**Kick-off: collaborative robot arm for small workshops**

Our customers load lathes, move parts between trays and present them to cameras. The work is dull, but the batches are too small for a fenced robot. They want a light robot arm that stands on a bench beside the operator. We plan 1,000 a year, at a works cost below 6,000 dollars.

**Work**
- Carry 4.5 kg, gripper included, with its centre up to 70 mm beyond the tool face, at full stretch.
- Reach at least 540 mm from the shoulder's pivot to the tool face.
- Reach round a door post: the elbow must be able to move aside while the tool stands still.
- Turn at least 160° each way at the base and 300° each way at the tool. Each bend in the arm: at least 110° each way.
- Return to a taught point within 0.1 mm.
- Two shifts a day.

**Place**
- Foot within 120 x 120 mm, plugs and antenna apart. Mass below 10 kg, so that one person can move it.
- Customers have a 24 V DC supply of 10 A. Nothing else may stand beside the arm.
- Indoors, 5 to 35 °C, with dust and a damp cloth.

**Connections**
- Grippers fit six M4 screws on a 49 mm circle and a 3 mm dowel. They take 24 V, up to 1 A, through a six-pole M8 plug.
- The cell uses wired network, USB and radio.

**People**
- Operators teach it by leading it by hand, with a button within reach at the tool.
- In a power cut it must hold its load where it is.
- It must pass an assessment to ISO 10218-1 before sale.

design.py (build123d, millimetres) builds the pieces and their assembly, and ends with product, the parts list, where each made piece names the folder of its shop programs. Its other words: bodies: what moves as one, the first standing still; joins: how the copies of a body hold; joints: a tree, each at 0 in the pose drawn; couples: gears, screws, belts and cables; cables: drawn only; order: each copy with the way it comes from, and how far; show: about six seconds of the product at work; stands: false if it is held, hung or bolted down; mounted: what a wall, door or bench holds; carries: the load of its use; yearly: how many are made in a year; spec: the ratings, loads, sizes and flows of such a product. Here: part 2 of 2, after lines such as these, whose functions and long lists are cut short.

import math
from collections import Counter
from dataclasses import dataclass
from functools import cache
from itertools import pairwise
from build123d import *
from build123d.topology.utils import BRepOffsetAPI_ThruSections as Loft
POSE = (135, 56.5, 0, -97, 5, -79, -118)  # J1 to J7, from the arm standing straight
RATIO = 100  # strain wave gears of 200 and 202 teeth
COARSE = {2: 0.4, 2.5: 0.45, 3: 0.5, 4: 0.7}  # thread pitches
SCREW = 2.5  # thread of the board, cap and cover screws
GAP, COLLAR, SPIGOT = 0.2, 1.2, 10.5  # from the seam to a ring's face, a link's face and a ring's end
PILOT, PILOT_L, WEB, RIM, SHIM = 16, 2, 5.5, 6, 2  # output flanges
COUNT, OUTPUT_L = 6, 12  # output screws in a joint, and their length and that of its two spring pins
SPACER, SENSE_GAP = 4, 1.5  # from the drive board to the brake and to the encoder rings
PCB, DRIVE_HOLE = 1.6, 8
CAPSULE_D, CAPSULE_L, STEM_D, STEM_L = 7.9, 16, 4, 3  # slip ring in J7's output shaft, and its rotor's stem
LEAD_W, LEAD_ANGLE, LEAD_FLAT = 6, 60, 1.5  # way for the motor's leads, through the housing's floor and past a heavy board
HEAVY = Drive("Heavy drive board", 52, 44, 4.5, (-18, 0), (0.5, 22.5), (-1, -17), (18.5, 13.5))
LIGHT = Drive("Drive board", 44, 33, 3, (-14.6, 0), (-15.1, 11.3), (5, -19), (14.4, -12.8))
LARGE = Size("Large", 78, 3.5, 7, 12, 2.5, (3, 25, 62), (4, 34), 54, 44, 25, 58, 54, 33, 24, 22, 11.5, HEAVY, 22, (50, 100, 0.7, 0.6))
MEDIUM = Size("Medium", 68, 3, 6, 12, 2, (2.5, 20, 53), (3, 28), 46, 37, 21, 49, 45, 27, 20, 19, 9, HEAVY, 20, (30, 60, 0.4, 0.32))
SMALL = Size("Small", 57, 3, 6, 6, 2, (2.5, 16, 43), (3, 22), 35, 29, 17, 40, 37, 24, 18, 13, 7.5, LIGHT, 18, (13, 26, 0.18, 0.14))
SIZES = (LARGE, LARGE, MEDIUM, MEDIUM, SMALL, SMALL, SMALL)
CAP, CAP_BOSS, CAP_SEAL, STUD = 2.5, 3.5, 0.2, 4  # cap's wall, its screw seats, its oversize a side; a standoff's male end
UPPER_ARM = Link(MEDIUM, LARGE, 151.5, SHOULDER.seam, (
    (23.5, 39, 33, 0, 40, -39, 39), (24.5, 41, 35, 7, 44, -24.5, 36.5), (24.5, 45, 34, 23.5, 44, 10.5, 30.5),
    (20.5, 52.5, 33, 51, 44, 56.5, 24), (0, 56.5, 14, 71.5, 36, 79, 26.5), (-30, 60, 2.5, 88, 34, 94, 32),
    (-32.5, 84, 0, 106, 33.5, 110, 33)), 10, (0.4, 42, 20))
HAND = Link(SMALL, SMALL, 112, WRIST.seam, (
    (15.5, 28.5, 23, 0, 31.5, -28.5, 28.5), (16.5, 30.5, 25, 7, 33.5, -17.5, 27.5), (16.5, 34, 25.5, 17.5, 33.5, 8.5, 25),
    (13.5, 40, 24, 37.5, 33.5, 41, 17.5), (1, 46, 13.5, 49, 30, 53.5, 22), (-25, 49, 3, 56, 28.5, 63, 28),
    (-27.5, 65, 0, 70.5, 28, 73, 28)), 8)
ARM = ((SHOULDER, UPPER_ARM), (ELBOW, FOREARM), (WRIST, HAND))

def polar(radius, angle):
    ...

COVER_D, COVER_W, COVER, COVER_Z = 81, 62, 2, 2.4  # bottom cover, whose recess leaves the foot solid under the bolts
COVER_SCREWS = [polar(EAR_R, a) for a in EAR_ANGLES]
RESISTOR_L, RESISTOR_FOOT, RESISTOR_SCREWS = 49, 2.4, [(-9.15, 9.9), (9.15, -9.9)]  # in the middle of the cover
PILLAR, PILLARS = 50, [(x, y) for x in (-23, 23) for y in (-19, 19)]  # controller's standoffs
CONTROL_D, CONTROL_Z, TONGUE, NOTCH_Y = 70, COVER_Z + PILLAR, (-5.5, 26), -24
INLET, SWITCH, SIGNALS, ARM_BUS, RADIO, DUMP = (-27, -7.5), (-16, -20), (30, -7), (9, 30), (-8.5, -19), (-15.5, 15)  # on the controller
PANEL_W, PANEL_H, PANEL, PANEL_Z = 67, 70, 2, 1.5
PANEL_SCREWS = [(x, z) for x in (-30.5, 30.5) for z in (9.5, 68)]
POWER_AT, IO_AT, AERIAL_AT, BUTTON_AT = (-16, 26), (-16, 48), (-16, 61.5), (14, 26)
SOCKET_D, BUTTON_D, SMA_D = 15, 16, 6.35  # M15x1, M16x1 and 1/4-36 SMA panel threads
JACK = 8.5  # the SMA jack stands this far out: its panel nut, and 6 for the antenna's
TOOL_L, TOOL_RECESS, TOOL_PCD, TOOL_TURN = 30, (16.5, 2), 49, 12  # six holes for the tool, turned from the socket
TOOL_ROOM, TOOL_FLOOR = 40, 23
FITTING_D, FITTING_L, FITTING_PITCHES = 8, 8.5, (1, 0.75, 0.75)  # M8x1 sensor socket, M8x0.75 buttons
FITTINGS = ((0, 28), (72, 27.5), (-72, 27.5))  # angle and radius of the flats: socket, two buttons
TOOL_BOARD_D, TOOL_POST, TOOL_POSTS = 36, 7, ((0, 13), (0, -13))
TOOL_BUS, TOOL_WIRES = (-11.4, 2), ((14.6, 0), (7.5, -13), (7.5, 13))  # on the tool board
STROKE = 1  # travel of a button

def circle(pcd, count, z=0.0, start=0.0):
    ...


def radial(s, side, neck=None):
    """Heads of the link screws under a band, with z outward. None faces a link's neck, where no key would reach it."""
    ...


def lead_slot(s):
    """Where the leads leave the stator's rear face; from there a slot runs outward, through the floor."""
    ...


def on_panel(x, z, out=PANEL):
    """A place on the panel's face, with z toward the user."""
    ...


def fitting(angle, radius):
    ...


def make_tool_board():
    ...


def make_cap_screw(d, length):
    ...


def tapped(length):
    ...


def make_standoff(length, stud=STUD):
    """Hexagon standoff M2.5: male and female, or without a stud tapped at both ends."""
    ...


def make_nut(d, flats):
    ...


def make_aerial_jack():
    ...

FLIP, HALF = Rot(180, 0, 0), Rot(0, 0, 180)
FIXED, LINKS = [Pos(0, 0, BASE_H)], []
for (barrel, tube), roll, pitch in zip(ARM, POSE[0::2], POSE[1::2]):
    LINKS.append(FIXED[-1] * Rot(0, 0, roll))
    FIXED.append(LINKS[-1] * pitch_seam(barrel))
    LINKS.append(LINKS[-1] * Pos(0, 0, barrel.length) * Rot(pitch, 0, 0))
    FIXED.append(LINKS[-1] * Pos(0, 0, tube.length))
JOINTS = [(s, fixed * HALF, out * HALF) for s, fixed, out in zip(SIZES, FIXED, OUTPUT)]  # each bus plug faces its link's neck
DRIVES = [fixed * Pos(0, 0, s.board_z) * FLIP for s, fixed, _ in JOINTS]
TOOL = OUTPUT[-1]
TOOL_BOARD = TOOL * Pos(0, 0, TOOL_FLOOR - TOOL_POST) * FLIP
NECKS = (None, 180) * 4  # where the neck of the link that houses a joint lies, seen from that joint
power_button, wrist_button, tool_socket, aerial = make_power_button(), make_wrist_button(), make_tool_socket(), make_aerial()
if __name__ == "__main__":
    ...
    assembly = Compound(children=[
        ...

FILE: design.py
        on_panel(*BUTTON_AT) * make_nut(BUTTON_D, 19),  # Button nut-1
        on_panel(*AERIAL_AT) * make_aerial_jack(),  # Antenna jack-1
        on_panel(*AERIAL_AT, 2 * PANEL + 2.5) * make_nut(SMA_D, 8),  # Antenna nut-1
        on_panel(*AERIAL_AT) * aerial[0],  # Antenna plug-1

        on_panel(*AERIAL_AT, PANEL + JACK + 4) * aerial[1],  # Antenna rod-1
        *[TOOL * Pos(x, y, TOOL_FLOOR) * FLIP * make_standoff(TOOL_POST) for x, y in TOOL_POSTS],  # Tool standoff
        TOOL_BOARD * make_tool_board(),  # Tool board-1
        *[TOOL_BOARD * Pos(x, y, PCB) * make_cap_screw(SCREW, 6) for x, y in TOOL_POSTS],  # Board screw
        TOOL * fitting(*FITTINGS[0]) * tool_socket[0],  # Tool socket-1
        TOOL * fitting(*FITTINGS[0]) * tool_socket[1],  # Tool insert-1
        *[TOOL * fitting(*at) * wrist_button[0] for at in FITTINGS[1:]],  # Teach button
        *[TOOL * fitting(*at) * wrist_button[1] for at in FITTINGS[1:]],  # Teach key
    ])


# The product: pieces, bodies, joints and the order of assembly.
ALU, CAST, SHEET = "aluminium 6061-T6", "aluminium A356", "aluminium 5052-H32"
WHITE, SATIN = "#eef1f6 paint", "aluminium"
LINK_NAMES = ("Base", "Shoulder", "Upper arm", "Elbow", "Forearm", "Wrist", "Hand", "Tool flange")
BODIES = [name.lower() for name in LINK_NAMES]
AXES = [f"J{j + 1} {'pitch' if j % 2 else 'roll'}" for j in range(len(POSE))]
# The drives, not stops, end each joint's travel. The controller logs which turn J7 is on, and the brake keeps it there.
# Two stop loops in the signal socket each cut the arm's power, whatever the processors do, and the brakes fall in.
TRAVELS = (178, 130, 178, 135, 178, 128, 360)  # J1 to J7, each way from the arm standing straight
CLEAR_OF_ITSELF = {2: {3: 90}, 4: {6: 0}}  # a pitch joint folds fully once these joints stand at these angles
PEAK = 3  # a motor's stall torque over its continuous torque
PLUG = 4.5  # from the middle of a bus socket to its mouth
GROMMETS = {HEAVY: ("Board grommet", "Shaft grommet"), LIGHT: ("Small board grommet", "Small shaft grommet")}
UP, DOWN, FRONT = (0, 0, 1), (0, 0, -1), (0, -1, 0)
pieces, bodies, joins, joints, couples, cables = {}, {name: [] for name in BODIES}, [], [], [], []
taken = Counter()


def point(place, x=0, y=0, z=0):
    return [round(v, 3) for v in (place * Pos(x, y, z)).position]


def way(place, x=0, y=0, z=1):
    return [round(v, 6) for v in (place * Pos(x, y, z)).position - place.position]


def thread(d, z0, z1, male=False, place=Location(), pitch=None):
    return {"male": male, "d": d, "pitch": pitch or COARSE[d], "from": point(place, z=z0), "to": point(place, z=z1)}


def made(name, material, finish, threads=()):
    pieces[name] = {"folder": name.lower().replace(" ", "_"), "material": material, "finish": finish, "threads": list(threads)}


def bought(name, what, finish="steel", material="steel", **more):
    pieces[name] = {"bought": what, "finish": finish, "material": material, **more}


def take(name, body, count=1):
    """The next copies of a piece, which move with that body."""
    taken[name] += count
    copies = [f"{name}-{k + 1}" for k in range(taken[name] - count, taken[name])]
    bodies.setdefault(body, []).extend(copies)
    return copies


def put(copies, side=None, travel=30):
    return {"put": copies, "from": side, "travel": travel} if side else {"put": copies}


def cable(d, *runs):
    """Each run is a body and points that move with it."""
    stations = [(body, spot) for body, *spots in runs for spot in spots]
    spots = [Vector(spot) for _, spot in (stations[0], *stations, stations[-1])]
    ways = [[round(v, 3) for v in (ahead - behind).normalized()] for behind, ahead in zip(spots, spots[2:])]
    cables.append({"d": d, "finish": "black rubber", "through": [[body, list(spot), to] for (body, spot), to in zip(stations, ways)]})


def into_drive(j):
    """The harness's way along the middle of the link that houses that joint, to its plug."""
    link, board, at = sum(ARM, ())[j - 1], SIZES[j].board, DRIVES[j]
    rows = link.rows[1:4] if link.post else link.rows[:-4:-1]
    middle = [point(LINKS[j - 1], (row[0] + row[4]) / 2, 0, (row[1] + row[5]) / 2) for row in rows]
    near = point(at, 1 - board.d / 2, 0, PCB + 7) if link.post else point(at, -5 - board.d / 2, 0, PCB - 1)
    return [*middle, near, plug(at, board.bus_in)]


def plug(board, socket):
    return point(board, socket[0] - PLUG, 0, PCB + 1)


def motors(angles):
    """Where the motors stand when these joints are at these angles from the straight arm."""
    return {f"motor {j}": RATIO * (POSE[j - 1] - angle) for j, angle in angles.items()}


for name in LINK_NAMES[:-1]:
    made(name, CAST, WHITE)  # heat-treated to T6 before machining, for which the shop has no step
made("Tool flange", ALU, SATIN)
made("Panel", SHEET, "#171c82 paint")
made("Bottom cover", SHEET, SATIN)
for name in ("Controller board", HEAVY.name, LIGHT.name, "Tool board"):
    made(name, "FR4", "green plastic")
for s in (LARGE, MEDIUM, SMALL):
    for kind in ("housing", "clamp ring", "roll flange", "pitch flange"):
        made(f"{s.name} {kind}", ALU, SATIN)
    made(f"{s.name} motor shaft", "stainless steel 303", "steel")
    made(f"{s.name} output shaft", "stainless steel 304", "steel")
    made(f"{s.name} cap", "TPU", "#eef1f6 plastic")
    made(f"{s.name} band", "rubber EPDM", "black rubber")
    rated, peak, continuous, holding = s.torques
    gear = f"strain wave gear unit {RATIO}:1, {rated} N m rated, {peak} N m peak, {s.gear} mm, sealed, with crossed roller bearing and input bearing"
    bought(f"{s.name} gear ring", gear)
    bought(f"{s.name} gear output", gear, threads=[thread(s.drive[0], GAP, -9.5, place=p) for p in circle(s.drive[1], COUNT)])
    bought(f"{s.name} wave generator", gear)
    motor = f"frameless brushless motor 24 V, {s.stator} x {s.stack}, 3000 rpm, stall {PEAK * continuous:.2f} N m, continuous {continuous} N m, with winding thermistor"
    bought(f"{s.name} stator", motor, "copper")
    bought(f"{s.name} rotor", motor)
    for kind in ("brake", "brake disc"):
        bought(f"{s.name} {kind}", f"spring-applied power-off brake 24 V 7 W, {s.brake_d} x {s.brake}, {holding} N m")
    bought(f"{s.name} clamp screw", f"ISO4762 M{s.clamp[0]}x{s.clamp[1]}")
    bought(f"{s.name} drive screw", f"ISO4762 M{SCREW}x{s.board_screw}")
# All screws are class 10.9 or better and go in with medium threadlocker, which no join names
for names, what in ((("Bearing inner ring", "Bearing outer ring"), "BEARING 6802"),
                    (("Steady bearing inner ring", "Steady bearing outer ring"), "ball bearing 6700, 10 x 15 x 3"),
                    (("Board screw",), "ISO4762 M2.5x6"), (("Panel screw",), "ISO4762 M2x6"), (("Link screw M2",), "ISO10642 M2x8"),
                    (("Link screw M2.5", "Cap screw", "Cover screw"), "ISO10642 M2.5x8"), (("Spacer",), "spacer 4.5 x 2.7 x 4")):
    for name in names:
        bought(name, what)

for d in (4, 3):
    bought(f"Output screw M{d}", f"ISO4762 M{d}x{OUTPUT_L}")
    bought(f"Spring pin {d}", f"slotted spring pin {d} x {OUTPUT_L}, heavy duty", "blackened steel", "spring steel")

bought("Motor encoder ring", "multipole encoder ring 21 x 13, on a press-fit steel hub, bore H6")
bought("Output encoder ring", "multipole encoder ring 16 x 9.5, on a press-fit steel hub, bore H6")
bought("Encoder reader", "absolute reader for two multipole rings, 3.3 V, gap 0.2 to 0.8", "black plastic", "FR4")
for board, (eye, bush) in GROMMETS.items():
    bought(eye, f"slit strain-relief grommet for a {board.harness} mm cable, 8 mm hole, 1.6 mm panel", "black rubber", "TPE")
    bought(bush, f"slit strain-relief bush for a {board.harness} mm cable, 8 mm bore", "black rubber", "TPE")
for name in ("Slip ring", "Slip ring rotor"):
    bought(name, f"capsule slip ring {CAPSULE_D} x {CAPSULE_L} with flange and leads, 6 gold rings of 1.5 A, 48 V, 250 rpm", "black plastic", "PC")
bought("Resistor nut", "square nut DIN 562 M2.5", threads=[thread(SCREW, 0, 1.6)])
bought("Brake resistor", "aluminium-housed resistor 4.7 ohm 25 W with thermal fuse 150 C 10 A", "aluminium", ALU)
for name, length in (("Long standoff", UPPER_ARM.post), ("Short standoff", HAND.post), ("Tool standoff", TOOL_POST)):
    bought(name, f"hexagon standoff M2.5 x {length}, male and female", "brass", "brass", threads=[thread(SCREW, 0, -STUD, True), thread(SCREW, length, length - tapped(length))])
bought("Pillar", f"hexagon standoff M2.5 x {PILLAR}, female", "brass", "brass", threads=[thread(SCREW, 0, tapped(PILLAR)), thread(SCREW, PILLAR, PILLAR - tapped(PILLAR))])
bought("USB socket", "USB-A socket, right angle, raised", grams=3)
bought("Network socket", "double RJ45 socket with magnetics", grams=9, inside="black plastic")
for name, what in (("Power", "2 poles, 25 A"), ("Signal", "8 poles")):
    bought(f"{name} socket", f"push-pull panel socket M15x1, {what}", "chrome", "brass", inside="black plastic", threads=[thread(SOCKET_D, 0, -12, True, pitch=1)])
    bought(f"{name} insert", f"push-pull panel socket M15x1, {what}", "#d2a165 plastic", "PBT-GF30")
for name, d, pitch in (("Socket nut", SOCKET_D, 1), ("Button nut", BUTTON_D, 1), ("Antenna nut", SMA_D, 0.706)):
    bought(name, f"thin panel nut {d} x {pitch}", "brass", "brass", threads=[thread(d, -PANEL, -PANEL - 2.5, pitch=pitch)])
bought("Power button", "push button switch 16 mm, latching, 24 V 2 A", "chrome", grams=12, threads=[thread(BUTTON_D, 0, -12, True, pitch=1)])
bought("Power key", "push button switch 16 mm, latching, 24 V 2 A", "blackened steel")
bought("Antenna jack", "SMA bulkhead jack with pigtail", "brass", "brass", threads=[thread(SMA_D, JACK, -PANEL, True, pitch=0.706)])
bought("Antenna plug", "stub antenna 2.4 GHz, right-angle SMA", "brass", "brass", threads=[thread(SMA_D, JACK - 4.5, JACK, pitch=0.706)])
bought("Antenna rod", "stub antenna 2.4 GHz, right-angle SMA", "black plastic", "TPE")
bought("Tool socket", "sensor socket M8, 6 poles", "steel", "brass", threads=[thread(FITTING_D, 0, -FITTING_L, True, pitch=FITTING_PITCHES[0])])
bought("Tool insert", "sensor socket M8, 6 poles", "#d98a3a plastic", "PA6")
bought("Teach button", "push button switch M8, momentary, 24 V 0.1 A", grams=6, threads=[thread(FITTING_D, 0, -FITTING_L, True, pitch=FITTING_PITCHES[1])])
bought("Teach key", "push button switch M8, momentary, 24 V 0.1 A")

# Threads in made pieces
pieces["Base"]["threads"] = [*(thread(SCREW, COVER_Z, COVER_Z + 7, place=Pos(x, y)) for x, y in COVER_SCREWS), *(thread(2, 0, -5, place=on_panel(x, z, 0)) for x, z in PANEL_SCREWS)]
pieces["Tool flange"]["threads"] = [*(thread(FITTING_D, 0, -8, place=fitting(*f), pitch=pitch) for f, pitch in zip(FITTINGS, FITTING_PITCHES)), *(thread(SCREW, TOOL_FLOOR, TOOL_FLOOR + 4.5, place=Pos(x, y)) for x, y in TOOL_POSTS)]


def close_mouth(s, body, place, side, neck=None):
    """Link screws, then their band."""
    screws = [put(take(f"Link screw M{s.screw}", body), way(place * p), 12) for p in radial(s, side, neck)]
    return [*screws, {"put": take(f"{s.name} band", body), "in_place": "opened"}]


# A drive board comes with its harness, whose two-pole plugs pass the hollow shaft one by one before the bush goes in.
# At J7 the slip ring takes the bush's place: its leads go down the shaft and are soldered to the board, two to a power pole.
# The plugs are mated before the next joint slides in; the spare length, stowed in the link's neck, is left out
order = [put(take("Base", "base"))]
for j, (s, fixed, out) in enumerate(JOINTS):
    still, moving, motor, number = BODIES[j], BODIES[j + 1], f"motor {j + 1}", AXES[j]
    front, back = way(fixed), way(fixed, z=-1)
    housing, stator, ring, clamp, brake = (take(f"{s.name} {kind}", still) for kind in ("housing", "stator", "gear ring", "clamp ring", "brake"))
    shaft, rotor, wave, plate = (take(f"{s.name} {kind}", motor) for kind in ("motor shaft", "rotor", "wave generator", "brake disc"))
    output, tube, flange = (take(f"{s.name} {kind}", moving) for kind in ("gear output", "output shaft", "pitch flange" if j % 2 else "roll flange"))
    fed = SIZES[min(j + 1, 6)].board
    outer, card, reader, eye = (take(name, still) for name in ("Bearing outer ring", s.board.name, "Encoder reader", GROMMETS[fed][0]))
    inner, fast, race = (take(name, motor) for name in ("Bearing inner ring", "Motor encoder ring", "Steady bearing outer ring"))
    slow, steady, link = (take(name, moving) for name in ("Output encoder ring", "Steady bearing inner ring", LINK_NAMES[j + 1]))
    bush = take(GROMMETS[fed][1], moving) if j < 6 else take("Slip ring", moving) + take("Slip ring rotor", still)
    screws, dowels = take(f"Output screw M{s.drive[0]}", moving, COUNT), take(f"Spring pin {s.drive[0]}", moving, 2)
    joins += [[*a, *b, "glue"] for a, b in ((housing, stator), (housing, outer), (shaft, rotor))]
    joins += [[*a, *b, "press"] for a, b in ((shaft, inner), (shaft, wave), (shaft, fast), (fast, race), (tube, flange), (tube, slow))]
    joins += [[*tube, bush[0], "press" if j < 6 else "glue"], [*card, *eye, "snap"], [*card, *reader, "solder"]]
    joins += [[pin, *piece, "press"] for pin in dowels for piece in (output, flange)]
    order += [
        {"group": f"rotor {j + 1}", "steps": [put(shaft), put(rotor, back, 50)]},
        {"group": f"output {j + 1}", "steps": [put(flange), put(tube, back, 10)]},
        {"group": f"drive {j + 1}", "steps": [put(card), put(reader, front, 10), put(eye, back, 10)]},
        {"group": number, "steps": [
            put(housing), put(stator, front), put([f"@rotor {j + 1}"], front, 60), put(outer + inner, back), put(brake + plate, back), put(fast, back), put(race + steady, back),
            put(ring + output + wave, front), put(clamp, front), put(take(f"{s.name} clamp screw", still, s.count), front, 35),
            put([f"@output {j + 1}"], front, 90), put(dowels, front), *([] if j % 2 else [put(screws, front)]), put(slow, back),
            put(take("Spacer", still, 3), back), put([f"@drive {j + 1}"], back), put(take(f"{s.name} drive screw", still, 3), back), put(bush, front)]},
        put([f"@{number}"], front, 90), *close_mouth(s, still, fixed, -1, NECKS[j])]
    if j == 6:
        keys = [take("Teach button", moving) + take("Teach key", f"teach key {k}") for k in (1, 2)]
        socket = take("Tool socket", moving) + take("Tool insert", moving)
        order.append({"group": "tool", "steps": [
            put(link), *(put(unit, way(TOOL * fitting(*f))) for unit, f in zip((socket, *keys), FITTINGS)),
            put(take("Tool standoff", moving, 2), back), put(take("Tool board", moving), back), put(["Board screw-5", "Board screw-6"], back)]})
        bodies[moving] += ["Board screw-5", "Board screw-6"]
        link = ["@tool"]
    order.append(put(link, front, 40))
    if j % 2:
        joins += [[pin, *link, "press"] for pin in dowels]
        order += [put(screws, front, 40), put(take("Short standoff" if s == SMALL else "Long standoff", moving, 2), front),
                  put(take(f"{s.name} cap", moving), front), put(take("Cap screw", moving, 2), front)]
    else:
        order += close_mouth(s, moving, out, 1)
    span = [-TRAVELS[j] - POSE[j], TRAVELS[j] - POSE[j]]
    joints += [{"name": number, "type": "hinge", "on": still, "moves": moving, "at": point(fixed), "axis": front, "range": span},
               {"name": motor, "type": "hinge", "on": still, "moves": motor, "at": point(fixed, z=s.wall_z), "axis": front,
                "range": [-RATIO * end for end in span[::-1]], "holds_by": brake + plate, "after": motors(CLEAR_OF_ITSELF.get(j + 1, {}))}]
    # The wave generator has no teeth: it flexes the output's spline into the ring gear, inside the bought unit
    couples.append({"follows": number, "drive": motor, "ratio": -1 / RATIO, "between": output + wave})

    # The harness goes on through the hollow shaft; motor and brake leads end on the drive board.
    board, at, (x, y) = s.board, DRIVES[j], s.board.bus_out
    inward = (still, point(at, x, y, PCB), point(at, 0.7 * x, 0.7 * y, PCB + 4), point(at, 0.25 * x, 0.25 * y, PCB + 4.5), point(at), point(at, z=-8))
    outlet = point(out, z=GAP + WEB + 1)
    if j < 6:
        cable(fed.harness, inward, (moving, point(out, z=-8), point(out), outlet, *into_drive(j + 1)))
    else:
        cable(fed.harness, (*inward, point(fixed, z=GAP + WEB - CAPSULE_L - STEM_L)))
        cable(fed.harness, (moving, outlet, point(TOOL, z=8), point(TOOL, -4.5, 2.5, 10.5), point(TOOL, -13, 6, 10.5), point(TOOL, -18, 2, 12), plug(TOOL_BOARD, TOOL_BUS)))
    x, y = board.phases
    over_rim = [point(at, 0, -board.d / 2, PCB), point(at, x, 4 - board.d / 2, PCB + 3), point(at, x, y, PCB)] if board == HEAVY else [point(at, x, y)]
    cable(2.5, (still, point(fixed * lead_slot(s)), point(fixed * lead_slot(s), 1, 0, -2.5), point(fixed, *polar(s.body / 2 + 2, LEAD_ANGLE), s.brake_z + 1.5),
                point(fixed, *polar(s.brake_d / 2 + 2, LEAD_ANGLE + 15), s.spacer_z), *over_rim))
    cable(1.5, (still, point(at, 0.9 * board.coil[0], 0.9 * board.coil[1], -SPACER), point(at, *board.coil)))

ports = take("USB socket", "base", 2) + take("Network socket", "base")
joins += [["Controller board-1", port, "solder"] for port in ports]
order += [
    {"group": "computer", "steps": [put(["Controller board-1"]), put(ports[:2], UP), put(ports[2:], DOWN)]},
    {"group": "controller", "steps": [
        put(["Bottom cover-1"]), put(take("Pillar", "base", 4), UP), put(["Brake resistor-1"], UP), put(take("Cover screw", "base", 6), DOWN),
        put(take("Resistor nut", "base", 2), UP), put(["@computer"], UP), put(take("Board screw", "base", 4), UP)]},
    put(["@controller"], DOWN, 80), put(take("Cover screw", "base", 4), DOWN),
    {"group": "panel", "steps": [
        put(["Panel-1"]), put(["Power socket-1", "Power insert-1"], FRONT), put(["Signal socket-1", "Signal insert-1"], FRONT),
        put(["Power button-1", *take("Power key", "power key")], FRONT), put(["Socket nut-1", "Socket nut-2", "Button nut-1"], (0, 1, 0)),
        put(["Antenna jack-1"], (0, 1, 0)), put(["Antenna nut-1"], FRONT)]},
    put(["@panel"], FRONT, 40), put(take("Panel screw", "base", 4), FRONT), put(["Antenna plug-1", "Antenna rod-1"], FRONT)]
for name, body, place in (("power key", "base", on_panel(*BUTTON_AT)), *((f"teach key {k}", BODIES[-1], TOOL * fitting(*FITTINGS[k])) for k in (1, 2))):
    joints.append({"name": name, "type": "slide", "on": body, "moves": name, "at": point(place), "axis": way(place, z=-1), "range": [0, STROKE]})

# Wiring in the base and in the tool flange
under, over = CONTROL_Z - 6, CONTROL_Z + PCB
cable(4, ("base", point(on_panel(*POWER_AT), z=-22), (-16, -16, 27), (*INLET, under - 12), (*INLET, under - 5)))
cable(3, ("base", point(on_panel(*IO_AT), z=-22), (-15, -20, 43), (0, -3, 36), (SIGNALS[0] - 3, 0, 38), (SIGNALS[0], 0, under)))
cable(2, ("base", point(on_panel(*BUTTON_AT), z=-22), (10, -23, 27.5), (*SWITCH, under - 8), (*SWITCH, under)))
cable(1.2, ("base", point(on_panel(*AERIAL_AT), z=-PANEL - 8), (-12, -35, 61), (-6.5, -28.5, 57), (-6.5, -26, 49), (*RADIO, CONTROL_Z - 1.3)))
cable(HEAVY.harness, ("base", (*ARM_BUS, over), (16, 26, over + 5.5), (30, 8, over + 9), plug(DRIVES[0], HEAVY.bus_in)))
for side in (-1, 1):
    end, hole = (side * RESISTOR_L / 2, 0, COVER_Z + 7), (DUMP[0], DUMP[1] + 1.5 * side)
    cable(1.8, ("base", end, (end[0] + side, 2, 15), (hole[0] + 3, hole[1], 36), (*hole, under), (*hole, CONTROL_Z)))
for f, holes in zip(FITTINGS, TOOL_WIRES):
    cable(2, (BODIES[-1], *(point(TOOL * fitting(*f), z=-FITTING_L - z) for z in (0, 2.5)), point(TOOL_BOARD, *holes)))


def go(seconds, *angles):
    return {"move": motors(dict(enumerate(angles, 1))), "seconds": seconds}


product = {
    "name": "Seven-axis collaborative arm", "yearly": 1000, "pieces": pieces, "bodies": bodies, "joins": joins, "joints": joints, "couples": couples,
    "cables": cables, "order": order, "stands": False, "mounted": ["Base-1"],
    "carries": [{"on": ["Tool flange-1"], "newtons": 50}],
    "spec": {"volts": 24, "watts": 200, "grams": 8000, "mates": [["Tool flange-1", f"PCD {TOOL_PCD}"]],
             "loads": [{"joint": joint, "newton_metres": torque} for joint, torque in zip(AXES[1::2], (47, 25, 12))],
             "work": [{"drive": "motor 2", "by": "motor", "out": AXES[1], "travel": 2 * TRAVELS[1], "newtons": 47000, "rated": round(1000 * LARGE.torques[2])}]},
    "show": [{"move": {"power key": STROKE}, "seconds": 0.3},
             go(1.6, 75, -58, 0, -75, 0, -47, -270),
             go(1.3, 125, -20, 30, -75, -25, -80, -90),
             go(1.3, 175, -58, 0, -75, 0, -47, 90),
             go(1.7, *POSE)],
}
